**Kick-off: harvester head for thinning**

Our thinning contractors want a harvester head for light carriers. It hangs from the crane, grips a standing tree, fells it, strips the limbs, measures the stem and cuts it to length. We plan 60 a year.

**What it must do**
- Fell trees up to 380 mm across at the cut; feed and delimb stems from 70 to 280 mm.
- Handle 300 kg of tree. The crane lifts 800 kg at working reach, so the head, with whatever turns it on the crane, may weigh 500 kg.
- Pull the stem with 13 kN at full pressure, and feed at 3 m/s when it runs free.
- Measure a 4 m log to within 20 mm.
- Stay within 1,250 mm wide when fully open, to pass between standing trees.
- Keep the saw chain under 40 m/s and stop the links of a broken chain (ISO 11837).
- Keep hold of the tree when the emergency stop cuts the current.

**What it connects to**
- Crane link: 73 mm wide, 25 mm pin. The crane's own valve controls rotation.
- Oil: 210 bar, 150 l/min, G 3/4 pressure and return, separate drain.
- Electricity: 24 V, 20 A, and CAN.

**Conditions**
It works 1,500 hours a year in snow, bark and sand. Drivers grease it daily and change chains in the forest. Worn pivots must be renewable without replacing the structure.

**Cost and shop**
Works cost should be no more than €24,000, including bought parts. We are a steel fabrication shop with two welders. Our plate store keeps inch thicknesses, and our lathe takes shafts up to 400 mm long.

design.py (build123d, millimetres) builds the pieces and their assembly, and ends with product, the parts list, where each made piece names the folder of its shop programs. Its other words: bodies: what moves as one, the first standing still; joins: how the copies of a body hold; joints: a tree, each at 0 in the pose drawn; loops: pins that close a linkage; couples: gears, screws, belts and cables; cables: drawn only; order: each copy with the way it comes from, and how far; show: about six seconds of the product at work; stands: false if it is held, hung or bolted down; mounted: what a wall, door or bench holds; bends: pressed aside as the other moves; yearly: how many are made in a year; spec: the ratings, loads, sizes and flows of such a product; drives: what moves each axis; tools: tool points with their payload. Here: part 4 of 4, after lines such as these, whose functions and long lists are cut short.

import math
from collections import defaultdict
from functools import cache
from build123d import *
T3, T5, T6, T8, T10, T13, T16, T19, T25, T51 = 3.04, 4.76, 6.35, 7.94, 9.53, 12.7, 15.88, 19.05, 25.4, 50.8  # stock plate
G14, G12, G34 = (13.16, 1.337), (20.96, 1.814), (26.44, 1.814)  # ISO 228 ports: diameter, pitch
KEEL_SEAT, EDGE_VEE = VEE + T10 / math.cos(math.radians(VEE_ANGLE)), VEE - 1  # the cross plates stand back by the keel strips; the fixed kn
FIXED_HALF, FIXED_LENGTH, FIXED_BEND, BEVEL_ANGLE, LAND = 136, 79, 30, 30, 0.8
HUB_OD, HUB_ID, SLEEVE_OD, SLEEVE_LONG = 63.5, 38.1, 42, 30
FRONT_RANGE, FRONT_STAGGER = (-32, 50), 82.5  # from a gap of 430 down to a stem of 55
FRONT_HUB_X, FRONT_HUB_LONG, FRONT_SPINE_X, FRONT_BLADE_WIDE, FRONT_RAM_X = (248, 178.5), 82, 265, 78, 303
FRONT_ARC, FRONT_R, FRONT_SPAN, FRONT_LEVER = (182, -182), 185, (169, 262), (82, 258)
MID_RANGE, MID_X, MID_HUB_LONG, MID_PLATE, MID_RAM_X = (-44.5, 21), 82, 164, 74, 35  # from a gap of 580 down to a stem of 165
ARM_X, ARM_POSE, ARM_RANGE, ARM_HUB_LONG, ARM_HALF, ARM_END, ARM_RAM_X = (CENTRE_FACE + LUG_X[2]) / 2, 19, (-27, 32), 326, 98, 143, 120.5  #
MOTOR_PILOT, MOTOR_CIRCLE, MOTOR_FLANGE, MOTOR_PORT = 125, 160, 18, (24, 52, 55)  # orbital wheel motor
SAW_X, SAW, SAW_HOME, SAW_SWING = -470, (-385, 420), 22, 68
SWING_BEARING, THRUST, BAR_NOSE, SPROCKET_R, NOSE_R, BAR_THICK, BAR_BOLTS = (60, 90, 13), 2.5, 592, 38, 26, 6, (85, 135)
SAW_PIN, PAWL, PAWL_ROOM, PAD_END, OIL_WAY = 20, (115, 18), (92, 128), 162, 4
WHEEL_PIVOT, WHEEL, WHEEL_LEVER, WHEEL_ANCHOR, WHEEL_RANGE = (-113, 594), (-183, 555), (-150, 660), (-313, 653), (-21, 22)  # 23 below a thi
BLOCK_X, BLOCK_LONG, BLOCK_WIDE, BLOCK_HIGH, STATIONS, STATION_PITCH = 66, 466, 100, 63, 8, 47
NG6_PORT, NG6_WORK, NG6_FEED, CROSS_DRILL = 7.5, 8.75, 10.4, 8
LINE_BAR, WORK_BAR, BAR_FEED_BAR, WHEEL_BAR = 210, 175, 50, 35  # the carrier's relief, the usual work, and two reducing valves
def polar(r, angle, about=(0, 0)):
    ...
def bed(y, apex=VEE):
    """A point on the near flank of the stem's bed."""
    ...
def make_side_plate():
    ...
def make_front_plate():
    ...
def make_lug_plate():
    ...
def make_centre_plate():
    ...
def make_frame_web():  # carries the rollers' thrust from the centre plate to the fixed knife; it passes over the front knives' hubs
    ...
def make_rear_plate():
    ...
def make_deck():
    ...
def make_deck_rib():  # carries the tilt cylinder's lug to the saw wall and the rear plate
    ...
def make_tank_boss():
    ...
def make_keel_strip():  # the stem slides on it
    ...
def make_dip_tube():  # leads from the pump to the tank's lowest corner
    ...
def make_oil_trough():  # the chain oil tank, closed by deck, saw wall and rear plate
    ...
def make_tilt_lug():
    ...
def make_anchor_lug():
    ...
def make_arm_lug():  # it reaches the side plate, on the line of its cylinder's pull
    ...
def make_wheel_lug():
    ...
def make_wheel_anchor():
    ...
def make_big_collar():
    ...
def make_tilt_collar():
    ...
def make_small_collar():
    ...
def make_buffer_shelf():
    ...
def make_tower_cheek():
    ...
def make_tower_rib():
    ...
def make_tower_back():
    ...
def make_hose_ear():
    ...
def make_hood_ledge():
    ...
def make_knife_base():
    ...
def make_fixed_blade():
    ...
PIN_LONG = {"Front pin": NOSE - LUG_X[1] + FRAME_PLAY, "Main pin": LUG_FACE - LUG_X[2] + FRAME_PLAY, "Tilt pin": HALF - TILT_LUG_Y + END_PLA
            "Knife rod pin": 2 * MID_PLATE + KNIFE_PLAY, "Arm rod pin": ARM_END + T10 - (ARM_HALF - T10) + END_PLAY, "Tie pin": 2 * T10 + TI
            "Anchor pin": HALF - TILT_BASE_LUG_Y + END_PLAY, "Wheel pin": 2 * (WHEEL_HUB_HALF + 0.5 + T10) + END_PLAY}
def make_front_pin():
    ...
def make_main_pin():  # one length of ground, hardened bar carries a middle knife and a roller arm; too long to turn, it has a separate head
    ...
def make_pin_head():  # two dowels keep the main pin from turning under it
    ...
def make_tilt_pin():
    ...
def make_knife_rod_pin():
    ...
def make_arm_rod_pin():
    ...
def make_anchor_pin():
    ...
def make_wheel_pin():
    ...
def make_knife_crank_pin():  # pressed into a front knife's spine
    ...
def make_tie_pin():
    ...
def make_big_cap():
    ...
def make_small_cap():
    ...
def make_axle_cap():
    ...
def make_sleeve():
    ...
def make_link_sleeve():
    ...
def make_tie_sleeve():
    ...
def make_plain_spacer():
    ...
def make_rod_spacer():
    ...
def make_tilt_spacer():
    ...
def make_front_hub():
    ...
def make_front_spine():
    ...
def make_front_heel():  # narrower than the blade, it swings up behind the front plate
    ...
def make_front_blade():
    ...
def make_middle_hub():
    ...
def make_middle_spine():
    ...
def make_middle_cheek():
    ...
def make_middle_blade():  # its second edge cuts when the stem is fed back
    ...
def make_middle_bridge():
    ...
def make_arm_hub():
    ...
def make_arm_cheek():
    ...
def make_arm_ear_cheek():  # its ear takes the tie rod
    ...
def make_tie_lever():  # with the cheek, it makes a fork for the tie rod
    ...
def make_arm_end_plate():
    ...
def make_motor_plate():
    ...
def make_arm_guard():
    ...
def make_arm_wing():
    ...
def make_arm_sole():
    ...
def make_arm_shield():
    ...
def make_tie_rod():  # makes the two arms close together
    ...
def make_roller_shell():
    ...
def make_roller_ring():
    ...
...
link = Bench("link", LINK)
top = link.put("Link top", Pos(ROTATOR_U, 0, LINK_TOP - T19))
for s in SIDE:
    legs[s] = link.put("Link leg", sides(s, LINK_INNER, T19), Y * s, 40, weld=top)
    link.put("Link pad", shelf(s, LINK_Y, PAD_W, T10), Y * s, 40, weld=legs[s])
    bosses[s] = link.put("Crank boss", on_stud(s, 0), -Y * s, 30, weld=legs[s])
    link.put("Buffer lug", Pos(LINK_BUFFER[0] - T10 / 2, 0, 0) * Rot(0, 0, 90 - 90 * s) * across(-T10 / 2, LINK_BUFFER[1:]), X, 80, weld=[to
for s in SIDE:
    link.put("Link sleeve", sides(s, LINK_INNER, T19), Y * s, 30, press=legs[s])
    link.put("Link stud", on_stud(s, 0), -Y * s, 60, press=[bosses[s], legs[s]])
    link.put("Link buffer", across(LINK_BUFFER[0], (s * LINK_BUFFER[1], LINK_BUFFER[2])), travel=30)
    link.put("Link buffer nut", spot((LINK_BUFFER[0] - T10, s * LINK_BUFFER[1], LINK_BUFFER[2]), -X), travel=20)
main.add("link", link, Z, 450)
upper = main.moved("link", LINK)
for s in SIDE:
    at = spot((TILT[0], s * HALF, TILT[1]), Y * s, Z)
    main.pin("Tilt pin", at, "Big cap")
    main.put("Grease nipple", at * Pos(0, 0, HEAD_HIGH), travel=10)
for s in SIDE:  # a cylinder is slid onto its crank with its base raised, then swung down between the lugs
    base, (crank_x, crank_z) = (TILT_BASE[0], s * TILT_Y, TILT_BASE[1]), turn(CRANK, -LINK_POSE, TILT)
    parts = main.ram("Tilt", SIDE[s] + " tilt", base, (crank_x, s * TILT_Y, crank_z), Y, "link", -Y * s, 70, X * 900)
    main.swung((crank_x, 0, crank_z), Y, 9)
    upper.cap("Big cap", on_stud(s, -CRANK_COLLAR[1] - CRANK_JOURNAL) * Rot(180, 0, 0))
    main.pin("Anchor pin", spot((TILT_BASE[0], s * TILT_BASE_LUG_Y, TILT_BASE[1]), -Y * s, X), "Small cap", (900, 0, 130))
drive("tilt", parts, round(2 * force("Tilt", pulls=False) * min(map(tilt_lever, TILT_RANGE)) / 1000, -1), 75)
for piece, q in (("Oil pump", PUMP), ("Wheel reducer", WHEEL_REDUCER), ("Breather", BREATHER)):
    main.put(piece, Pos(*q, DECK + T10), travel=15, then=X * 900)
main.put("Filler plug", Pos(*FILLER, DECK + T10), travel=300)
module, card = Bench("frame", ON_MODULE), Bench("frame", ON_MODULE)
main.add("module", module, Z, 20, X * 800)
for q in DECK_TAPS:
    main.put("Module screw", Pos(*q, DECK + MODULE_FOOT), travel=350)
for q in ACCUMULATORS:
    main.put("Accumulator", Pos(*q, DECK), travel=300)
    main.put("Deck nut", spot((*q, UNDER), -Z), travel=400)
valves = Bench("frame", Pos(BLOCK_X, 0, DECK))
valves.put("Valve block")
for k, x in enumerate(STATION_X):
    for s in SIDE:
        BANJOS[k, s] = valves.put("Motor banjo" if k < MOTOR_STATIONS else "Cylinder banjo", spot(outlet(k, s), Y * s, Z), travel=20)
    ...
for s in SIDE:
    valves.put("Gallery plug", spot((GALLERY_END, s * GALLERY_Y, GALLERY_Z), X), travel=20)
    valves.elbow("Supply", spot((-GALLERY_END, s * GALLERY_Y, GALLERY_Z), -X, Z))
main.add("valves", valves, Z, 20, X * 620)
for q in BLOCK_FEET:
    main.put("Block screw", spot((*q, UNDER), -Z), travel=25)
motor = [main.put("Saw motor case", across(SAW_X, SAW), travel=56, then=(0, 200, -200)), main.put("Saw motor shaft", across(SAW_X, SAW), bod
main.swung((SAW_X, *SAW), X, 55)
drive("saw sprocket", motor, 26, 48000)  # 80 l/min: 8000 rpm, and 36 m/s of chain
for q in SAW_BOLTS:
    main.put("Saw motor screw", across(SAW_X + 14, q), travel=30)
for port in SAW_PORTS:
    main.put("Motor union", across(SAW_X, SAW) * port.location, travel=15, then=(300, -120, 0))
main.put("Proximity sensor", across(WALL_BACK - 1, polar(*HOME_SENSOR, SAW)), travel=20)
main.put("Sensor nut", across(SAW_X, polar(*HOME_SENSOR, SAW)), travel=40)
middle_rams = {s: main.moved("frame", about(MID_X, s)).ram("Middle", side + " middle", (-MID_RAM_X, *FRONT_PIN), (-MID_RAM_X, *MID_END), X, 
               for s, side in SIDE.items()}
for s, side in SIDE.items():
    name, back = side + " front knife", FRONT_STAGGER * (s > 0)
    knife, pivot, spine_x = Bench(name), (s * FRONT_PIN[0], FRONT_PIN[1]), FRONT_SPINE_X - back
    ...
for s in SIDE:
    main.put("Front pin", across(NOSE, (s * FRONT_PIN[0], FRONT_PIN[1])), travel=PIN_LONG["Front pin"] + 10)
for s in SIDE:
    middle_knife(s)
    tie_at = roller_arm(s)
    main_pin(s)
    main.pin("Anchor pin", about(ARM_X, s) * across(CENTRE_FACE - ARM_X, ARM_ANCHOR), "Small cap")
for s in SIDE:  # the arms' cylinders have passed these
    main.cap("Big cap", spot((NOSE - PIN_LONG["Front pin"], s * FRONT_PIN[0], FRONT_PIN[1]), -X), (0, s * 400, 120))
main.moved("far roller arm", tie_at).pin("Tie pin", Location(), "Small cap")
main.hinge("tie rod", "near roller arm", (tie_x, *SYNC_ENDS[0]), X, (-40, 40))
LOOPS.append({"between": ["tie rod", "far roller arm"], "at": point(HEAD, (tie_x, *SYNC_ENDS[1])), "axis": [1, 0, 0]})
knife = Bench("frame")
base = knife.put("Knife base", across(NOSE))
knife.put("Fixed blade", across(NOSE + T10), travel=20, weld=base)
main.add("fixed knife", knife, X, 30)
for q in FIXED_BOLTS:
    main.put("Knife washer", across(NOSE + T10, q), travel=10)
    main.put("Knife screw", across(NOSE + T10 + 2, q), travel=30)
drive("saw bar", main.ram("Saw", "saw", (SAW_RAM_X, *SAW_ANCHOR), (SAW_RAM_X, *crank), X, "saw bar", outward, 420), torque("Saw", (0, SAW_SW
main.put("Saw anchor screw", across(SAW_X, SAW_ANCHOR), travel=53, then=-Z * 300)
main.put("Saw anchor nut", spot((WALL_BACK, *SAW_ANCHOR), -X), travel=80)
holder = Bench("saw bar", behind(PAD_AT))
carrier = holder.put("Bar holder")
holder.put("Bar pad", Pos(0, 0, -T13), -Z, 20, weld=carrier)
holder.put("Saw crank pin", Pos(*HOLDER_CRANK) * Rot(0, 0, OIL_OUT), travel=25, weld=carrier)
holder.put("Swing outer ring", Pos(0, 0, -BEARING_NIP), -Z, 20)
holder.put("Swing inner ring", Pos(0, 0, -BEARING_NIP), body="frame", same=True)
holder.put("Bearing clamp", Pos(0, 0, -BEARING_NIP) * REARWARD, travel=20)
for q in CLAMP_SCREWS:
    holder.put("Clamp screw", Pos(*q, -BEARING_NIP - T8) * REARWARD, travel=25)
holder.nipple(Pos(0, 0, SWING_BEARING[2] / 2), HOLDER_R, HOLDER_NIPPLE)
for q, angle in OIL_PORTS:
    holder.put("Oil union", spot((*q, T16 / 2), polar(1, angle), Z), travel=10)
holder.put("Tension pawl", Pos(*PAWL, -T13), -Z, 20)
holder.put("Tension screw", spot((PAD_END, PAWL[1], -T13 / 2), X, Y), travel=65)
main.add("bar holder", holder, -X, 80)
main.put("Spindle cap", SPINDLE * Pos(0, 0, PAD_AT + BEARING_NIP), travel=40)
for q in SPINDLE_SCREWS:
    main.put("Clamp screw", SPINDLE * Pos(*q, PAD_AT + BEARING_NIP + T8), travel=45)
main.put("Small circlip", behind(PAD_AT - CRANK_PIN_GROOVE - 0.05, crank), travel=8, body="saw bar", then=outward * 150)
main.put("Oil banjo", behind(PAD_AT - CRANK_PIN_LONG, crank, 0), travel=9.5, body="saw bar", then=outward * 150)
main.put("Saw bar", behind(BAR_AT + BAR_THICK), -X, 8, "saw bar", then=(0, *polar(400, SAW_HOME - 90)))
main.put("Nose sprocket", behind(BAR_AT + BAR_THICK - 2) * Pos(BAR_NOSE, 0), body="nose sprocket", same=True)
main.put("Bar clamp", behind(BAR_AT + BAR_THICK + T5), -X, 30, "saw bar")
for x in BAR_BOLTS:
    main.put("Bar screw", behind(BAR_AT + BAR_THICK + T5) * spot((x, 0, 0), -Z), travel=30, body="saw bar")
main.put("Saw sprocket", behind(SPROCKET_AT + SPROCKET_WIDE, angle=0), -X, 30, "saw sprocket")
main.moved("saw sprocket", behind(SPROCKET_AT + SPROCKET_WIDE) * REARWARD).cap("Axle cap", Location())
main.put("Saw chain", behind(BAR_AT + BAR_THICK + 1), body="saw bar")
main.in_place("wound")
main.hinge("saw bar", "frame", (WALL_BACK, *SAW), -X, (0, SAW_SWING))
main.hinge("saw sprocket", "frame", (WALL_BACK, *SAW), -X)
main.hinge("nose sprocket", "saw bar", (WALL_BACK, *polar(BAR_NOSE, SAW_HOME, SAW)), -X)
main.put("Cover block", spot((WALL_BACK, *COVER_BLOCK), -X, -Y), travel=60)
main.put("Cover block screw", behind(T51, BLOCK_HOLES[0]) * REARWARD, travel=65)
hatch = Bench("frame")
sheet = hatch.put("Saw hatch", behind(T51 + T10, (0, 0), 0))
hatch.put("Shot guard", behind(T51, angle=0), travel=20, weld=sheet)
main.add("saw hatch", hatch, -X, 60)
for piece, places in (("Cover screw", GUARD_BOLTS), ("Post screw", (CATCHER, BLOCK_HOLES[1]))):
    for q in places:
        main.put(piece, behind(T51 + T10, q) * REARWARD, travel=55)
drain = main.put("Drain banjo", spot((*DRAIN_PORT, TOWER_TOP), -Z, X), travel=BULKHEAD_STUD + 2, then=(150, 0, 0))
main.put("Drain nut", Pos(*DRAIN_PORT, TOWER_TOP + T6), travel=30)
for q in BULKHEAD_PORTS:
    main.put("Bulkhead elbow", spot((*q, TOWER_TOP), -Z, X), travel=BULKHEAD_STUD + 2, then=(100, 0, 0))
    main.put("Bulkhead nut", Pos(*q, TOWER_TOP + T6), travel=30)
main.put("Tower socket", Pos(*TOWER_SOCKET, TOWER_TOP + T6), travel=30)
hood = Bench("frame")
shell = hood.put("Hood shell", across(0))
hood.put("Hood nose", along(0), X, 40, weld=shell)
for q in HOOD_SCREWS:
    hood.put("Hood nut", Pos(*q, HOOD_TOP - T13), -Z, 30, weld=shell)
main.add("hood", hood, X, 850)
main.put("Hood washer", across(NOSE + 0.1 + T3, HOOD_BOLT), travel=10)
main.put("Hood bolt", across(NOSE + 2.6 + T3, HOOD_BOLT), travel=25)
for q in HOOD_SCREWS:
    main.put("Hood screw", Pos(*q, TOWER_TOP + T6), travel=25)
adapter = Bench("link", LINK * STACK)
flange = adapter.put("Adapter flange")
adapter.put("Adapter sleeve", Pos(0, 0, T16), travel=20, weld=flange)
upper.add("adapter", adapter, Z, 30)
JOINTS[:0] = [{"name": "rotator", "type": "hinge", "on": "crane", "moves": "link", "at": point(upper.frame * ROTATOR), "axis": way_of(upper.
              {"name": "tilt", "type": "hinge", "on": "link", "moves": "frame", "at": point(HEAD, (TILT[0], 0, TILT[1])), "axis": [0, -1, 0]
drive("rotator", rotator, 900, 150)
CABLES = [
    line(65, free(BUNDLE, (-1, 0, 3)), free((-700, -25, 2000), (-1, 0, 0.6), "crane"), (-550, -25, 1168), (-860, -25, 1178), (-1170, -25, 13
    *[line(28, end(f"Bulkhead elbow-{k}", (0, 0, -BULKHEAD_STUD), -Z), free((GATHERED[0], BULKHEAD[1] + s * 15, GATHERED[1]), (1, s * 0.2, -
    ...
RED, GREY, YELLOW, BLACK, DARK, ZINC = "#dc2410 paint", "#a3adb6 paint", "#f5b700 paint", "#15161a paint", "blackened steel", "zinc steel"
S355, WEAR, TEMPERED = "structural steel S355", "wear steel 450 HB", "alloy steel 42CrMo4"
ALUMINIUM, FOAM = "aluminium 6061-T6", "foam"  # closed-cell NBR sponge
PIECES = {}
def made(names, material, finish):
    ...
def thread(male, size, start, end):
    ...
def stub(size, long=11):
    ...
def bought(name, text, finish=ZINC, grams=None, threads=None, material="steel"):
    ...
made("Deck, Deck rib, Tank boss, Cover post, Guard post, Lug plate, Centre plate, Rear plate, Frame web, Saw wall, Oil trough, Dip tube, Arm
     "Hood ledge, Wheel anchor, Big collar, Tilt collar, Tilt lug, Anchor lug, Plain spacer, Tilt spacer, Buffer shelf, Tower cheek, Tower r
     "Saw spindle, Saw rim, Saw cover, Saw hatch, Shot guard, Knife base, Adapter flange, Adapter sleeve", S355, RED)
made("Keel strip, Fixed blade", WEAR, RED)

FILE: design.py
made("Front hub, Tie lever, Middle hub, Middle cheek, Rod spacer, Arm hub, Arm cheek, Arm ear cheek, Arm end plate, Motor plate, Arm guard, Arm wing, "
     "Arm sole, Arm shield, Tie rod, Link top, Link leg, Link pad, Crank boss, Buffer lug, Wheel arm, Wheel hub, Wheel axle", S355, GREY)
made("Front spine, Front blade, Front heel, Middle spine, Middle bridge, Middle blade", WEAR, GREY)
made("Hood shell, Hood nose, Hood nut, Roller hub, Roller disc, Roller shell", S355, BLACK)
made("Roller ring, Measuring wheel", WEAR, BLACK)
made("Roller washer, Cover block, Bar holder, Bar pad, Saw crank pin, Bar clamp, Bearing clamp, Spindle cap", S355, ZINC)
made(", ".join(PIN_LONG) + ", Knife crank pin, Big cap, Small cap, Axle cap, Sleeve, Link sleeve, Tie sleeve", TEMPERED, DARK)
made("Link stud", TEMPERED, GREY)
made("Main pin", "hardened shaft steel", "steel")
made("Pin head", S355, DARK)
made("Valve block", "aluminium 7075-T6", "aluminium")
made("Module box, Module lid", ALUMINIUM, "aluminium")
made("Module gasket", FOAM, "black rubber")
made("Module board", "FR4", "green plastic")
PIECES["Grey collar"] = {**PIECES["Small collar"], "finish": GREY}

for name, size, finish in [("Cap screw", "ISO10642 M10x20", DARK), ("Head screw", "ISO10642 M8x20", DARK), ("Clamp screw", "ISO10642 M5x20", DARK), ("Magnet screw", "ISO10642 M5x12", ZINC),
                           ("Cover block screw", "ISO10642 M10x60", DARK), ("Valve screw", "ISO4762 M6x40", DARK), ("Long valve screw", "ISO4762 M5x90", DARK), ("Dowel", "ISO2338 5x16", "steel"),
                           ("Tension screw", "ISO4762 M6x60", ZINC), ("Post screw", "ISO4017 M10x25", ZINC), ("Saw anchor nut", "ISO4035 M16", ZINC), ("Deck nut", "ISO4035 M12", ZINC),
                           ("Block screw", "ISO4762 M10x20", ZINC), ("Motor screw", "ISO4762 M12x30", DARK), ("Saw motor screw", "ISO4762 M10x25", DARK),
                           ("Board screw", "ISO4762 M3x6", ZINC), ("Lid screw", "ISO4762 M4x16", ZINC), ("Module screw", "ISO4017 M6x12", ZINC),
                           ("Reader screw", "ISO4017 M10x30", ZINC), ("Bar screw", "ISO4017 M10x25", ZINC), ("Shield screw", "ISO4017 M10x16", ZINC), ("Knife screw", "ISO4017 M10x25", RED),
                           ("Hood screw", "ISO4017 M10x20", ZINC), ("Cover screw", "ISO4017 M10x50", ZINC), ("Hood bolt", "ISO4017 M12x20", ZINC), ("Adapter screw", "ISO4017 M16x35", ZINC),
                           ("Cross nut", "ISO7040 M24", ZINC), ("Buffer nut", "ISO7040 M10", ZINC), ("Link buffer nut", "ISO7040 M8", ZINC),
                           ("Knife washer", "ISO7089 M10", RED), ("Hood washer", "ISO7089 M12", ZINC), ("Sensor nut", "ISO4035 M12x1", ZINC)]:
    bought(name, size, finish)
for name, d, long in (("Wheel screw", 16, 16), ("Saw anchor screw", SAW_PIN, 30)):
    bought(name, f"shoulder screw {d} x {long}, M{SHOULDER[d][0]}, 12.9, head and thread as ISO 7379", DARK, round(make_shoulder_screw(d, long).volume * 0.00785), stub(*SHOULDER[d][:2]))
bought("Cross bolt", f"fitted bolt DIN 610 M24 x {FITTED_BOLT[1]}, shank 25 k6, 10.9", ZINC, 530, [thread(True, 24, *((0, 0, -z) for z in FITTED_BOLT))])
nipple_hole = lambda eye, angle: thread(False, (8, 1), *((*polar(eye / 2 - a, angle), 0) for a in (0, 7)))
for kind, (bore, d, _, _, base, eye, side, (short, long)) in RAMS.items():
    text = f"hydraulic cylinder {bore}/{d} x {round(long - short + 2 * SPARE)}, double-acting, 250 bar, hardened bush in its eye" + ", cushioned at both ends" * (kind == "Tilt")
    size, reach = EYES[eye][3:]
    ports = [thread(False, G14, q, q - Vector(side) * 12) for q in ram_ports(kind)] if kind == "Tilt" else []
    bought(kind + " barrel", text, BLACK if kind in ("Saw", "Arm") else YELLOW, round(make_barrel(kind).volume * 0.00785), [*ports, nipple_hole(base[1], BASE_NIPPLE[kind])])
    bought(kind + " rod", text, "chrome", round(make_piston_rod(kind).volume * 0.00785), [thread(True, (size, 1.5), (-reach, 0, 0), (size - reach, 0, 0))], "steel, hard chromed")
for kind, (d, eye, wide, size, reach) in EYES.items():
    bought(kind + " eye", f"cylinder rod eye {d} x {wide}, M{size} x 1.5, hardened bush", YELLOW if kind in ("Tilt", "Saw") else BLACK, round(make_rod_eye(kind).volume * 0.00785),
           [thread(False, (size, 1.5), (-reach, 0, 0), (size + 1 - reach, 0, 0)), nipple_hole(eye, EYE_NIPPLE[kind])])
ROTATOR_NAME, FEED_NAME = "hydraulic vane rotator motor 4.5 t, 1100 N m, shaft 59, top pin 25", "hydraulic orbital wheel motor 315 cm3, 210 bar, 930 N m, taper shaft 45, with cross-port relief valves"
SAW_NAME, BAR_NAME = "hydraulic bent-axis piston saw motor 10 cm3, 210 bar, with make-up valve and flow limiter set to 80 l/min", "harvester guide bar 64 cm, .404 inch, 2 mm gauge, sprocket nose"
bought("Rotator case", ROTATOR_NAME, BLACK, 18500)
bought("Rotator shaft", ROTATOR_NAME, "steel", 6500)
bought("Feed motor case", FEED_NAME, BLACK, 11500, [thread(False, size, (x, -MOTOR_PORT[1], z), (x, 13 - MOTOR_PORT[1], z)) for size, x, z in
                                                  ((G12, -MOTOR_PORT[0], MOTOR_PORT[2]), (G12, MOTOR_PORT[0], MOTOR_PORT[2]), (G14, 0, DRAIN_Z))])
bought("Feed motor shaft", FEED_NAME, "steel", 4000, [thread(True, (30, 2), (0, 0, HUB_FOOT + 2), (0, 0, HUB_FOOT - 52))])
bought("Saw motor case", SAW_NAME, BLACK, 4500, [thread(False, G12, q.origin, q.origin - q.z_dir * 13) for q in SAW_PORTS])
bought("Saw motor shaft", SAW_NAME, "steel", 380, [thread(False, 10, *((0, 0, 0.2 + a - T13 - SPROCKET_AT - SPROCKET_WIDE) for a in (0, 18)))])
bought("Saw bar", BAR_NAME, "steel", 1700)
bought("Nose sprocket", BAR_NAME, "steel", 30)
bought("Saw sprocket", "rim drive sprocket .404 inch, 13 teeth, keyed bore 18", "steel", 420)
bought("Saw chain", "harvester saw chain .404 inch, 2 mm gauge", "steel", 550)
bought("Bearing outer ring", "double-row ball bearing 3204-2RS C3, 20 x 47 x 20.6", "steel", 110)
bought("Bearing inner ring", "double-row ball bearing 3204-2RS C3, 20 x 47 x 20.6", "steel", 50)
SWING_NAME = "sealed crossed roller bearing 60 x 90 x 13, split outer ring, 24.3 kN static"
bought("Swing outer ring", SWING_NAME, "steel", 173)
bought("Swing inner ring", SWING_NAME, "steel", 127)
bought("Wheel bush", "wrapped composite bush 25 x 28 x 25", "bronze", 23)
bought("Roller nut", "castle nut DIN 935 M30 x 2", "#9a8a55 paint", 245, [thread(False, (30, 2), (0, 0, 0), (0, 0, CASTLE[0]))])
bought("Split pin", "opened split pin ISO1234 6.3 x 50, in a castle nut M30, zinc-plated steel", ZINC, 14, material="mild steel")
PIECES["Split pin"]["set"] = True  # its legs are bent after fitting
bought("Roller key", "parallel key DIN 6885 B 12 x 8 x 45", "steel", 34)
bought("Small circlip", "shaft circlip DIN 471 20 x 1.2, groove 19 x 1.3", DARK, 1.3, material="spring steel")
PIECES["Small circlip"]["flexible"] = True
bought("Tension pawl", "chain tensioner pawl M6, peg 6", ZINC, 14, [thread(False, 6, (-5, 0, T13 / 2), (5, 0, T13 / 2))])
bought("Lid spacer", "steel spacer 6.5 x 4.3 x 2", ZINC, 0.3)
bought("Reader washer", "large washer 11 x 50 x 3", ZINC, 44)
bought("Grease nipple", "grease nipple M8x1, DIN 71412 A, straight", ZINC, 4.4, stub((8, 1), 5.5))
bought("Oil union", "straight union M8x1 for a 6 mm hose", "brass", 10, stub((8, 1), 9))
bought("Oil banjo", "swivel banjo fitting M8x1 for a 6 mm hose", "brass", 20, stub((8, 1), 9))
bought("Tilt buffer", "parabolic rubber buffer 62 x 67, M10 stud", "black rubber", 230, stub(10, 26), "rubber")
bought("Link buffer", "rubber buffer mount 40 x 30 M8, stud 23 mm and tapped hole", "black rubber", 80, stub(8, 23), "rubber")
NG6, NG10 = "NG6, ISO 4401-03, 350 bar", "NG10, ISO 4401-05, 315 bar"
bought("Feed valve", f"4/3 proportional valve {NG10}, 75 l/min at 10 bar, closed centre, two coils 24 V 36 W", BLACK, 5900)
bought("Saw valve", f"4/2 directional valve {NG10}, 120 l/min, A and B to tank at rest, one coil 24 V 36 W", BLACK, 4300)
bought("Valve", f"4/3 proportional valve {NG6}, closed centre, two coils 24 V 30 W", BLACK, 1950)
bought("Tilt valve", f"4/3 proportional valve {NG6}, A and B to tank at rest, two coils 24 V 30 W", BLACK, 1950)
bought("Tilt holder", "sandwich valve NG6: counterbalance cartridge, 230 bar, and a bypass seat valve that is shut without current, coil 24 V 15 W", BLACK, 1600)
bought("Grip reducer", "sandwich valve NG6: inverse proportional reducing and relieving valve with return check, 210 to 20 bar, coil 24 V 15 W, and port reliefs at 230 bar with make-up checks", BLACK, 1700)
bought("Bar reducer", f"reducing and relieving sandwich valve NG6, in P, set to {BAR_FEED_BAR} bar", BLACK, 1200)
bought("Wheel reducer", f"reducing and relieving valve with return check, line body with mounting stud, set to {WHEEL_BAR} bar", ZINC, 650, stub(G12, BOSS_STUD))
bought("Bulkhead elbow", "bulkhead elbow G 3/4, with the hose's swivel nut, 250 bar", ZINC, 430, stub(G34, BULKHEAD_STUD))
bought("Drain banjo", "bulkhead banjo fitting G 1/4, three outlets", ZINC, 160, stub(G14, BULKHEAD_STUD))
bought("Bulkhead nut", "bulkhead lock nut G 3/4", ZINC, 22, [thread(False, G34, (0, 0, 0), (0, 0, 8))])
bought("Drain nut", "bulkhead lock nut G 1/4", ZINC, 8, [thread(False, G14, (0, 0, 0), (0, 0, 6))])
bought("Motor banjo", "swivel banjo fitting G 1/2, 315 bar", ZINC, 260, stub(G12))
bought("Cylinder banjo", "twin swivel banjo fitting G 1/4, 315 bar", ZINC, 150, stub(G14))
for kind, size, grams in (("Supply", "3/4", (110, 330)), ("Motor", "1/2", (70, 220)), ("Drain", "1/4", (28, 65))):
    port_thread, _, _, high, nipple = FITTINGS[kind]
    bought(kind + " adapter", f"male stud adapter G {size} with bonded seal, 60 degree cone, 250 bar", ZINC, grams[0], [*stub(port_thread), thread(True, port_thread, (0, 0, high), (0, 0, high + nipple))])
    bought(kind + " elbow", f"90 degree crimped hose end with swivel nut G {size}, 250 bar", ZINC, grams[1], [thread(False, port_thread, (0, 0, high + 3), (0, 0, high + nipple))])
bought("Tilt union", "straight union G 1/4 with swivel nut and crimped hose end, 400 bar", ZINC, 100, stub(G14))
bought("Motor union", "straight union G 1/2 with swivel nut and crimped hose end, 275 bar", ZINC, 210, stub(G12))
bought("Gallery plug", "screw plug DIN 908 G 3/4 with seal", ZINC, 70, stub(G34))
bought("Filler plug", "screw plug DIN 908 G 1/2 with seal", ZINC, 40, stub(G12, BOSS_STUD))
bought("Breather", "tank breather G 1/2 on a stand pipe, with filter and roll-over valve", "black plastic", 45, stub(G12, BOSS_STUD), "PA6")
bought("Level glass", "oil level glass G 1/2 with seal", "brass", 35, stub(G12, BOSS_STUD), "brass")
bought("Accumulator", "diaphragm accumulator 0.32 l, 250 bar, on a port block", BLACK, 1500, stub(12, 16))
bought("Oil pump", "hydraulic chain oil dosing pump with strainer, G 1/2", ZINC, 700, stub(G12, BOSS_STUD))
for name, text in (("Proximity sensor", "inductive proximity sensor M12 x 1, 24 V, PNP"), ("Length sensor", "two-channel Hall sensor M12 x 1, 24 V, A and B in quadrature, IP69K")):
    bought(name, text, "steel", 30, [thread(True, (12, 1), (0, 0, 0), (0, 0, SENSOR_LONG - 8))])
bought("Wheel magnet", "magnetic encoder ring 41 x 88 x 4 on a steel carrier, 64 poles", "black plastic", 125)  # 128 counts a turn, 2.7 mm each
bought("Angle reader", "magnetic angle sensor head, 24 V, 0.5 to 4.5 V out, IP69K", "black plastic", 180, [thread(False, 10, (0, 0, 0), (0, 0, 16))], "PBT")
bought("Magnet ring", "magnetic encoder ring 63.6 x 88 x 10", "black plastic", 130, material="ferrite")
bought("Module plug", "sealed 23-way vertical board header AMPSEAL, 4 mm pitch, with its keyed harness plug, 8 A a pin", "black plastic", 55,
       [thread(False, 4, (*q, PLUG_FLANGE), (*q, PLUG_FLANGE - 10)) for q in PLUG_EARS], "PBT")
bought("Tower socket", "sealed circular connector M23, 6 ways, 28 A a pin, panel socket M20 x 1.5 with the carrier's keyed plug", "steel", 160, stub((20, 1.5), 8), "brass")

if __name__ == "__main__":
    assembly = Compound(children=[
        *[at * make_deck() for at in PLACES["Deck"]],  # Deck
        *[at * make_lug_plate() for at in PLACES["Lug plate"]],  # Lug plate
        *[at * make_centre_plate() for at in PLACES["Centre plate"]],  # Centre plate
        *[at * make_frame_web() for at in PLACES["Frame web"]],  # Frame web
        *[at * make_rear_plate() for at in PLACES["Rear plate"]],  # Rear plate
        *[at * make_saw_wall() for at in PLACES["Saw wall"]],  # Saw wall
        *[at * make_oil_trough() for at in PLACES["Oil trough"]],  # Oil trough
        *[at * make_dip_tube() for at in PLACES["Dip tube"]],  # Dip tube
        *[at * make_deck_rib() for at in PLACES["Deck rib"]],  # Deck rib
        *[at * make_arm_lug() for at in PLACES["Arm lug"]],  # Arm lug
        *[at * make_wheel_lug() for at in PLACES["Wheel lug"]],  # Wheel lug
        *[at * make_small_collar() for at in PLACES["Small collar"]],  # Small collar
        *[at * make_keel_strip() for at in PLACES["Keel strip"]],  # Keel strip
        *[at * make_side_plate() for at in PLACES["Side plate"]],  # Side plate
        *[at * make_front_plate() for at in PLACES["Front plate"]],  # Front plate
        *[at * make_hood_ledge() for at in PLACES["Hood ledge"]],  # Hood ledge
        *[at * make_wheel_anchor() for at in PLACES["Wheel anchor"]],  # Wheel anchor
        *[at * make_tank_boss() for at in PLACES["Tank boss"]],  # Tank boss
        *[at * make_big_collar() for at in PLACES["Big collar"]],  # Big collar
        *[at * make_tilt_collar() for at in PLACES["Tilt collar"]],  # Tilt collar
        *[at * make_tilt_lug() for at in PLACES["Tilt lug"]],  # Tilt lug
        *[at * make_anchor_lug() for at in PLACES["Anchor lug"]],  # Anchor lug
        *[at * make_buffer_shelf() for at in PLACES["Buffer shelf"]],  # Buffer shelf
        *[at * make_tower_cheek() for at in PLACES["Tower cheek"]],  # Tower cheek
        *[at * make_tower_rib() for at in PLACES["Tower rib"]],  # Tower rib
        *[at * make_tower_back() for at in PLACES["Tower back"]],  # Tower back
        *[at * make_hose_ear() for at in PLACES["Hose ear"]],  # Hose ear
        *[at * make_saw_floor() for at in PLACES["Saw floor"]],  # Saw floor
        *[at * make_saw_strap() for at in PLACES["Saw strap"]],  # Saw strap
        *[at * make_saw_roof() for at in PLACES["Saw roof"]],  # Saw roof
        *[at * make_saw_spindle() for at in PLACES["Saw spindle"]],  # Saw spindle
        *[at * make_cover_post() for at in PLACES["Cover post"]],  # Cover post
        *[at * make_guard_post() for at in PLACES["Guard post"]],  # Guard post
        *[at * make_saw_rim() for at in PLACES["Saw rim"]],  # Saw rim
        *[at * make_wheel_arm() for at in PLACES["Wheel arm"]],  # Wheel arm
        *[at * make_wheel_hub() for at in PLACES["Wheel hub"]],  # Wheel hub
        *[at * make_washer(WHEEL_BUSH[0] + BUSH_PRESS, WHEEL_BUSH[1], WHEEL_BUSH[1]) for at in PLACES["Wheel bush"]],  # Wheel bush
        *[at * make_wheel_axle() for at in PLACES["Wheel axle"]],  # Wheel axle
        *[at * make_measuring_wheel() for at in PLACES["Measuring wheel"]],  # Measuring wheel
        *[at * make_washer(BEARING[1], 28.1, BEARING[2]) for at in PLACES["Bearing outer ring"]],  # Bearing outer ring
        *[at * make_washer(28, BEARING[0], BEARING[2]) for at in PLACES["Bearing inner ring"]],  # Bearing inner ring
        *[at * make_wheel_magnet() for at in PLACES["Wheel magnet"]],  # Wheel magnet
        *[at * make_flush_screw(5, 12) for at in PLACES["Magnet screw"]],  # Magnet screw
        *[at * make_axle_cap() for at in PLACES["Axle cap"]],  # Axle cap
        *[at * make_flush_screw(10, 20) for at in PLACES["Cap screw"]],  # Cap screw
        *[at * make_wheel_pin() for at in PLACES["Wheel pin"]],  # Wheel pin
        *[at * make_small_cap() for at in PLACES["Small cap"]],  # Small cap
        *[at * make_proximity_sensor() for at in PLACES["Proximity sensor"]],  # Proximity sensor
        *[at * make_proximity_sensor() for at in PLACES["Length sensor"]],  # Length sensor
        *[at * make_nut(12, 18, 6) for at in PLACES["Sensor nut"]],  # Sensor nut
        *[at * make_barrel("Wheel") for at in PLACES["Wheel barrel"]],  # Wheel barrel
        *[at * make_piston_rod("Wheel") for at in PLACES["Wheel rod"]],  # Wheel rod
        *[at * make_rod_eye("Wheel") for at in PLACES["Wheel eye"]],  # Wheel eye
        *[at * make_shoulder_screw(16, 16) for at in PLACES["Wheel screw"]],  # Wheel screw
        *[at * make_tilt_buffer() for at in PLACES["Tilt buffer"]],  # Tilt buffer
        *[at * make_nut(10, 16, 8.4, 3) for at in PLACES["Buffer nut"]],  # Buffer nut
        *[at * make_link_top() for at in PLACES["Link top"]],  # Link top
        *[at * make_link_leg() for at in PLACES["Link leg"]],  # Link leg
        *[at * make_link_pad() for at in PLACES["Link pad"]],  # Link pad
        *[at * make_link_stud() for at in PLACES["Link stud"]],  # Link stud
        *[at * make_crank_boss() for at in PLACES["Crank boss"]],  # Crank boss
        *[at * make_buffer_lug() for at in PLACES["Buffer lug"]],  # Buffer lug
        *[at * make_link_sleeve() for at in PLACES["Link sleeve"]],  # Link sleeve
        *[at * make_link_buffer() for at in PLACES["Link buffer"]],  # Link buffer
        *[at * make_nut(8, 13, 6.8, 2.4) for at in PLACES["Link buffer nut"]],  # Link buffer nut
        *[at * make_tilt_pin() for at in PLACES["Tilt pin"]],  # Tilt pin
        *[at * make_big_cap() for at in PLACES["Big cap"]],  # Big cap
        *[at * make_grease_nipple_nipple() for at in PLACES["Grease nipple"]],  # Grease nipple
        *[at * make_tilt_spacer() for at in PLACES["Tilt spacer"]],  # Tilt spacer
        *[at * make_barrel("Tilt") for at in PLACES["Tilt barrel"]],  # Tilt barrel
        *[at * make_piston_rod("Tilt") for at in PLACES["Tilt rod"]],  # Tilt rod

        *[at * make_rod_eye("Tilt") for at in PLACES["Tilt eye"]],  # Tilt eye
        *[at * make_union(G14[0]) for at in PLACES["Tilt union"]],  # Tilt union
        *[at * make_port_adapter("Drain") for at in PLACES["Drain adapter"]],  # Drain adapter
        *[at * make_elbow("Drain") for at in PLACES["Drain elbow"]],  # Drain elbow
        *[at * make_anchor_pin() for at in PLACES["Anchor pin"]],  # Anchor pin
        *[at * make_oil_pump() for at in PLACES["Oil pump"]],  # Oil pump
        *[at * make_breather() for at in PLACES["Breather"]],  # Breather
        *[at * make_level_glass() for at in PLACES["Level glass"]],  # Level glass
        *[at * make_valve_block() for at in PLACES["Valve block"]],  # Valve block
        *[at * make_banjo(G12[0], 27, BANJO_LONG) for at in PLACES["Motor banjo"]],  # Motor banjo
        *[at * make_valve() for at in PLACES["Valve"]],  # Valve
        *[at * make_cap_screw(6, 40) for at in PLACES["Valve screw"]],  # Valve screw
        *[at * make_motor_valve() for at in PLACES["Feed valve"]],  # Feed valve
        *[at * make_motor_valve(ends=(-1,)) for at in PLACES["Saw valve"]],  # Saw valve
        *[at * make_banjo(G14[0], 19, BANJO_LONG) for at in PLACES["Cylinder banjo"]],  # Cylinder banjo
        *[at * make_valve() for at in PLACES["Tilt valve"]],  # Tilt valve
        *[at * make_reducer(36, 26) for at in PLACES["Tilt holder"]],  # Tilt holder
        *[at * make_reducer(22) for at in PLACES["Bar reducer"]],  # Bar reducer
        *[at * make_cap_screw(5, 90) for at in PLACES["Long valve screw"]],  # Long valve screw
        *[at * make_reducer(36, 22) for at in PLACES["Grip reducer"]],  # Grip reducer
        *[at * make_plug(G34[0]) for at in PLACES["Gallery plug"]],  # Gallery plug
        *[at * make_port_adapter("Supply") for at in PLACES["Supply adapter"]],  # Supply adapter
        *[at * make_elbow("Supply") for at in PLACES["Supply elbow"]],  # Supply elbow
        *[at * make_cap_screw(10, 20) for at in PLACES["Block screw"]],  # Block screw
        *[at * make_plain_spacer() for at in PLACES["Plain spacer"]],  # Plain spacer
        *[at * make_middle_hub() for at in PLACES["Middle hub"]],  # Middle hub
        *[at * make_middle_spine() for at in PLACES["Middle spine"]],  # Middle spine
        *[at * make_middle_blade() for at in PLACES["Middle blade"]],  # Middle blade
        *[at * make_middle_bridge() for at in PLACES["Middle bridge"]],  # Middle bridge
        *[at * make_middle_cheek() for at in PLACES["Middle cheek"]],  # Middle cheek
        *[at * make_small_collar() for at in PLACES["Grey collar"]],  # Grey collar
        *[at * make_sleeve() for at in PLACES["Sleeve"]],  # Sleeve
        *[at * make_barrel("Middle") for at in PLACES["Middle barrel"]],  # Middle barrel
        *[at * make_piston_rod("Middle") for at in PLACES["Middle rod"]],  # Middle rod
        *[at * make_rod_eye("Knife") for at in PLACES["Knife eye"]],  # Knife eye
        *[at * make_rod_spacer() for at in PLACES["Rod spacer"]],  # Rod spacer
        *[at * make_knife_rod_pin() for at in PLACES["Knife rod pin"]],  # Knife rod pin
        *[at * make_saw_motor_case() for at in PLACES["Saw motor case"]],  # Saw motor case
        *[at * make_saw_motor_shaft() for at in PLACES["Saw motor shaft"]],  # Saw motor shaft
        *[at * make_cap_screw(10, 25) for at in PLACES["Saw motor screw"]],  # Saw motor screw
        *[at * make_union(G12[0]) for at in PLACES["Motor union"]],  # Motor union
        *[at * make_oil_union() for at in PLACES["Oil union"]],  # Oil union
        *[at * make_banjo(8, 12, OIL_BANJO, 9) for at in PLACES["Oil banjo"]],  # Oil banjo
        *[at * make_arm_hub() for at in PLACES["Arm hub"]],  # Arm hub
        *[at * make_tie_lever() for at in PLACES["Tie lever"]],  # Tie lever
        *[at * make_arm_cheek() for at in PLACES["Arm cheek"]],  # Arm cheek
        *[at * make_arm_end_plate() for at in PLACES["Arm end plate"]],  # Arm end plate
        *[at * make_motor_plate() for at in PLACES["Motor plate"]],  # Motor plate
        *[at * make_arm_guard() for at in PLACES["Arm guard"]],  # Arm guard
        *[at * make_arm_wing() for at in PLACES["Arm wing"]],  # Arm wing
        *[at * make_arm_sole() for at in PLACES["Arm sole"]],  # Arm sole
        *[at * make_arm_shield() for at in PLACES["Arm shield"]],  # Arm shield
        *[at * make_hex_bolt(10, 16) for at in PLACES["Shield screw"]],  # Shield screw
        *[at * make_barrel("Arm") for at in PLACES["Arm barrel"]],  # Arm barrel
        *[at * make_piston_rod("Arm") for at in PLACES["Arm rod"]],  # Arm rod
        *[at * make_rod_eye("Arm") for at in PLACES["Arm eye"]],  # Arm eye
        *[at * make_arm_rod_pin() for at in PLACES["Arm rod pin"]],  # Arm rod pin
        *[at * make_tie_rod() for at in PLACES["Tie rod"]],  # Tie rod
        *[at * make_tie_sleeve() for at in PLACES["Tie sleeve"]],  # Tie sleeve
        *[at * make_tie_pin() for at in PLACES["Tie pin"]],  # Tie pin
        *[at * make_circlip(SAW_PIN) for at in PLACES["Small circlip"]],  # Small circlip
        *[at * make_feed_motor_case() for at in PLACES["Feed motor case"]],  # Feed motor case
        *[at * make_feed_motor_shaft() for at in PLACES["Feed motor shaft"]],  # Feed motor shaft
        *[at * make_cap_screw(12, 30) for at in PLACES["Motor screw"]],  # Motor screw
        *[at * make_port_adapter("Motor") for at in PLACES["Motor adapter"]],  # Motor adapter
        *[at * make_elbow("Motor") for at in PLACES["Motor elbow"]],  # Motor elbow
        *[at * make_key() for at in PLACES["Roller key"]],  # Roller key
        *[at * make_roller_hub() for at in PLACES["Roller hub"]],  # Roller hub
        *[at * make_roller_disc() for at in PLACES["Roller disc"]],  # Roller disc
        *[at * make_roller_shell() for at in PLACES["Roller shell"]],  # Roller shell
        *[at * make_roller_ring() for at in PLACES["Roller ring"]],  # Roller ring
        *[at * make_roller_washer() for at in PLACES["Roller washer"]],  # Roller washer
        *[at * make_castle_nut() for at in PLACES["Roller nut"]],  # Roller nut
        *[at * make_split_pin() for at in PLACES["Split pin"]],  # Split pin
        *[at * make_arm_ear_cheek() for at in PLACES["Arm ear cheek"]],  # Arm ear cheek
        *[at * make_main_pin() for at in PLACES["Main pin"]],  # Main pin
        *[at * make_dowel() for at in PLACES["Dowel"]],  # Dowel
        *[at * make_pin_head() for at in PLACES["Pin head"]],  # Pin head
        *[at * make_flush_screw(8, 20) for at in PLACES["Head screw"]],  # Head screw
        *[at * make_front_spine() for at in PLACES["Front spine"]],  # Front spine
        *[at * make_front_hub() for at in PLACES["Front hub"]],  # Front hub
        *[at * make_front_blade() for at in PLACES["Front blade"]],  # Front blade
        *[at * make_front_heel() for at in PLACES["Front heel"]],  # Front heel
        *[at * make_knife_crank_pin() for at in PLACES["Knife crank pin"]],  # Knife crank pin
        *[at * make_barrel("Front") for at in PLACES["Front barrel"]],  # Front barrel
        *[at * make_piston_rod("Front") for at in PLACES["Front rod"]],  # Front rod
        *[at * make_barrel("Far front") for at in PLACES["Far front barrel"]],  # Far front barrel
        *[at * make_piston_rod("Far front") for at in PLACES["Far front rod"]],  # Far front rod
        *[at * make_rod_eye("Crank") for at in PLACES["Crank eye"]],  # Crank eye
        *[at * make_angle_reader() for at in PLACES["Angle reader"]],  # Angle reader
        *[at * make_washer(50, 11, 3) for at in PLACES["Reader washer"]],  # Reader washer
        *[at * make_hex_bolt(10, 30) for at in PLACES["Reader screw"]],  # Reader screw
        *[at * make_washer(88, HUB_OD + 0.1, 10) for at in PLACES["Magnet ring"]],  # Magnet ring
        *[at * make_front_pin() for at in PLACES["Front pin"]],  # Front pin
        *[at * make_knife_base() for at in PLACES["Knife base"]],  # Knife base
        *[at * make_fixed_blade() for at in PLACES["Fixed blade"]],  # Fixed blade
        *[at * make_washer(20, 10.5, 2) for at in PLACES["Knife washer"]],  # Knife washer
        *[at * make_hex_bolt(10, 25) for at in PLACES["Knife screw"]],  # Knife screw
        *[at * make_barrel("Saw") for at in PLACES["Saw barrel"]],  # Saw barrel
        *[at * make_piston_rod("Saw") for at in PLACES["Saw rod"]],  # Saw rod
        *[at * make_rod_eye("Saw") for at in PLACES["Saw eye"]],  # Saw eye
        *[at * make_bar_holder() for at in PLACES["Bar holder"]],  # Bar holder
        *[at * make_bar_pad() for at in PLACES["Bar pad"]],  # Bar pad
        *[at * make_saw_crank_pin() for at in PLACES["Saw crank pin"]],  # Saw crank pin
        *[at * make_swing_outer_ring() for at in PLACES["Swing outer ring"]],  # Swing outer ring
        *[at * make_swing_inner_ring() for at in PLACES["Swing inner ring"]],  # Swing inner ring
        *[at * make_bearing_clamp() for at in PLACES["Bearing clamp"]],  # Bearing clamp
        *[at * make_spindle_cap() for at in PLACES["Spindle cap"]],  # Spindle cap
        *[at * make_flush_screw(5, 20) for at in PLACES["Clamp screw"]],  # Clamp screw
        *[at * make_pawl() for at in PLACES["Tension pawl"]],  # Tension pawl
        *[at * make_cap_screw(6, 60) for at in PLACES["Tension screw"]],  # Tension screw
        *[at * make_shoulder_screw(SAW_PIN, 30) for at in PLACES["Saw anchor screw"]],  # Saw anchor screw
        *[at * make_nut(16, 24, 8) for at in PLACES["Saw anchor nut"]],  # Saw anchor nut
        *[at * make_saw_sprocket() for at in PLACES["Saw sprocket"]],  # Saw sprocket
        *[at * make_saw_bar() for at in PLACES["Saw bar"]],  # Saw bar
        *[at * make_washer(2 * NOSE_R, 16.1, 2) for at in PLACES["Nose sprocket"]],  # Nose sprocket
        *[at * make_saw_chain() for at in PLACES["Saw chain"]],  # Saw chain
        *[at * make_bar_clamp() for at in PLACES["Bar clamp"]],  # Bar clamp
        *[at * make_hex_bolt(10, 25) for at in PLACES["Bar screw"]],  # Bar screw
        *[at * make_shot_guard() for at in PLACES["Shot guard"]],  # Shot guard
        *[at * make_cover_block() for at in PLACES["Cover block"]],  # Cover block
        *[at * make_flush_screw(10, 60) for at in PLACES["Cover block screw"]],  # Cover block screw
        *[at * make_saw_hatch() for at in PLACES["Saw hatch"]],  # Saw hatch
        *[at * make_saw_cover() for at in PLACES["Saw cover"]],  # Saw cover
        *[at * make_hex_bolt(10, 50) for at in PLACES["Cover screw"]],  # Cover screw
        *[at * make_hex_bolt(10, 25) for at in PLACES["Post screw"]],  # Post screw
        *[at * make_module_box() for at in PLACES["Module box"]],  # Module box
        *[at * make_module_board() for at in PLACES["Module board"]],  # Module board
        *[at * make_module_plug() for at in PLACES["Module plug"]],  # Module plug
        *[at * make_cap_screw(3, 6) for at in PLACES["Board screw"]],  # Board screw
        *[at * make_module_gasket() for at in PLACES["Module gasket"]],  # Module gasket
        *[at * make_washer(*LID_SPACER) for at in PLACES["Lid spacer"]],  # Lid spacer
        *[at * make_module_lid() for at in PLACES["Module lid"]],  # Module lid
        *[at * make_cap_screw(4, 16) for at in PLACES["Lid screw"]],  # Lid screw
        *[at * make_hex_bolt(6, 12) for at in PLACES["Module screw"]],  # Module screw
        *[at * make_plug(G12[0], BOSS_STUD) for at in PLACES["Filler plug"]],  # Filler plug
        *[at * make_accumulator() for at in PLACES["Accumulator"]],  # Accumulator
        *[at * make_wheel_reducer() for at in PLACES["Wheel reducer"]],  # Wheel reducer
        *[at * make_banjo(G14[0], 19, BANJO_LONG, BULKHEAD_STUD) for at in PLACES["Drain banjo"]],  # Drain banjo
        *[at * make_nut(G14[0], 19, 6) for at in PLACES["Drain nut"]],  # Drain nut
        *[at * make_bulkhead_elbow() for at in PLACES["Bulkhead elbow"]],  # Bulkhead elbow
        *[at * make_nut(G34[0], 32, 8) for at in PLACES["Bulkhead nut"]],  # Bulkhead nut
        *[at * make_tower_socket() for at in PLACES["Tower socket"]],  # Tower socket
        *[at * make_nut(12, 18, 6) for at in PLACES["Deck nut"]],  # Deck nut
        *[at * make_hood_shell() for at in PLACES["Hood shell"]],  # Hood shell
        *[at * make_hood_nose() for at in PLACES["Hood nose"]],  # Hood nose
        *[at * make_hood_nut() for at in PLACES["Hood nut"]],  # Hood nut
        *[at * make_washer(24, 13, 2.5) for at in PLACES["Hood washer"]],  # Hood washer
        *[at * make_hex_bolt(12, 20) for at in PLACES["Hood bolt"]],  # Hood bolt
        *[at * make_hex_bolt(10, 20) for at in PLACES["Hood screw"]],  # Hood screw
        *[at * make_adapter_flange() for at in PLACES["Adapter flange"]],  # Adapter flange
        *[at * make_adapter_sleeve() for at in PLACES["Adapter sleeve"]],  # Adapter sleeve
        *[at * make_hex_bolt(16, 35) for at in PLACES["Adapter screw"]],  # Adapter screw
        *[at * make_rotator_case() for at in PLACES["Rotator case"]],  # Rotator case
        *[at * make_rotator_shaft() for at in PLACES["Rotator shaft"]],  # Rotator shaft
        *[at * make_fitted_bolt() for at in PLACES["Cross bolt"]],  # Cross bolt
        *[at * make_nut(24, 36, 21.5, 7.2) for at in PLACES["Cross nut"]],  # Cross nut
    ])

GRIP = lambda front, middle, arms: {"near front knife": front, "far front knife": front, "near middle knife": middle, "far middle knife": middle, "near roller arm": arms}
OPEN, BUTT, TOP = GRIP(FRONT_RANGE[0], MID_RANGE[0], ARM_RANGE[0]), GRIP(-11, -6, -14), GRIP(25, MID_RANGE[1], 13)  # on stems of 320 and 150

product = {
    "name": "Single-grip harvester head", "yearly": 60, "pieces": PIECES, "bodies": dict(BODIES), "joins": JOINS, "joints": JOINTS, "loops": LOOPS, "drives": DRIVES,
    "couples": [{"follows": "nose sprocket", "drive": "saw sprocket", "between": ["Nose sprocket-1", "Saw sprocket-1"], "belt": "Saw chain-1"}],
    "bends": [[f"Tilt buffer-{k}", f"Link pad-{k}"] for k in (1, 2)],
    "cables": CABLES, "order": GROUPS + main.steps, "stands": False, "mounted": ["Rotator case-1"],
    "tools": [{"on": "Keel strip-1", "at": point(HEAD, (ARM_X, 0, 390)), "payload_kg": 300}],
    "show": [{"move": {**OPEN, "tilt": 82, "rotator": 30, "measuring arm": WHEEL_RANGE[1]}, "seconds": 1.5},  # stand up to the tree
             {"move": {**BUTT, "measuring arm": -2}, "seconds": 0.7},  # grip
             {"move": {"saw bar": SAW_SWING, "saw sprocket": 1800}, "seconds": 1.2},  # fell
             {"move": {"saw bar": 0, "tilt": 0, "rotator": 0}, "seconds": 1.3},  # tip over with it
             {"move": {**TOP, "near feed roller": 1800, "far feed roller": 1800, "measuring arm": 4, "measuring wheel": 4580}, "seconds": 1.5, "steady": True},  # delimb and measure
             {"move": {"saw bar": 45, "saw sprocket": 3600}, "seconds": 0.8},  # cut to length
             {"move": {**GRIP(0, 0, 0), "saw bar": 0, "measuring arm": 0}, "seconds": 0.8}],  # drop the top
    "spec": {"grams": 440000, "volts": 24,
             "loads": [{"on": "Fixed blade-1", "newtons": 13600, "way": [-1, 0, 0], "at": point(WHERE["Fixed blade-1"], (*bed(40, EDGE_VEE + 1), FIXED_LENGTH - 2))},  # the feed's whole pull
                       {"on": "Front blade-1", "newtons": 9000, "way": [-1, 0, 0],  # the same, less the drag of the closed knives
                        "at": point(WHERE["Front blade-1"], (*polar(FRONT_R + 1, (FRONT_SPAN[1] - FRONT_SPAN[0]) / 2), FRONT_BLADE_WIDE - 2))},
                       {"in": "Valve block-1", "bar": LINE_BAR}],
             "flows": [{"of": "hydraulic oil", "bar": LINE_BAR, "in": point(WHERE["Supply elbow-1"], (ELBOWS["Supply"][2] - 3, 0, ELBOWS["Supply"][1])), "bore": 6,
                        "out": point(WHERE["Valve block-1"], (STATION_X[-1] + NG6_FEED, -1, BLOCK_HIGH - 2))}]},
}
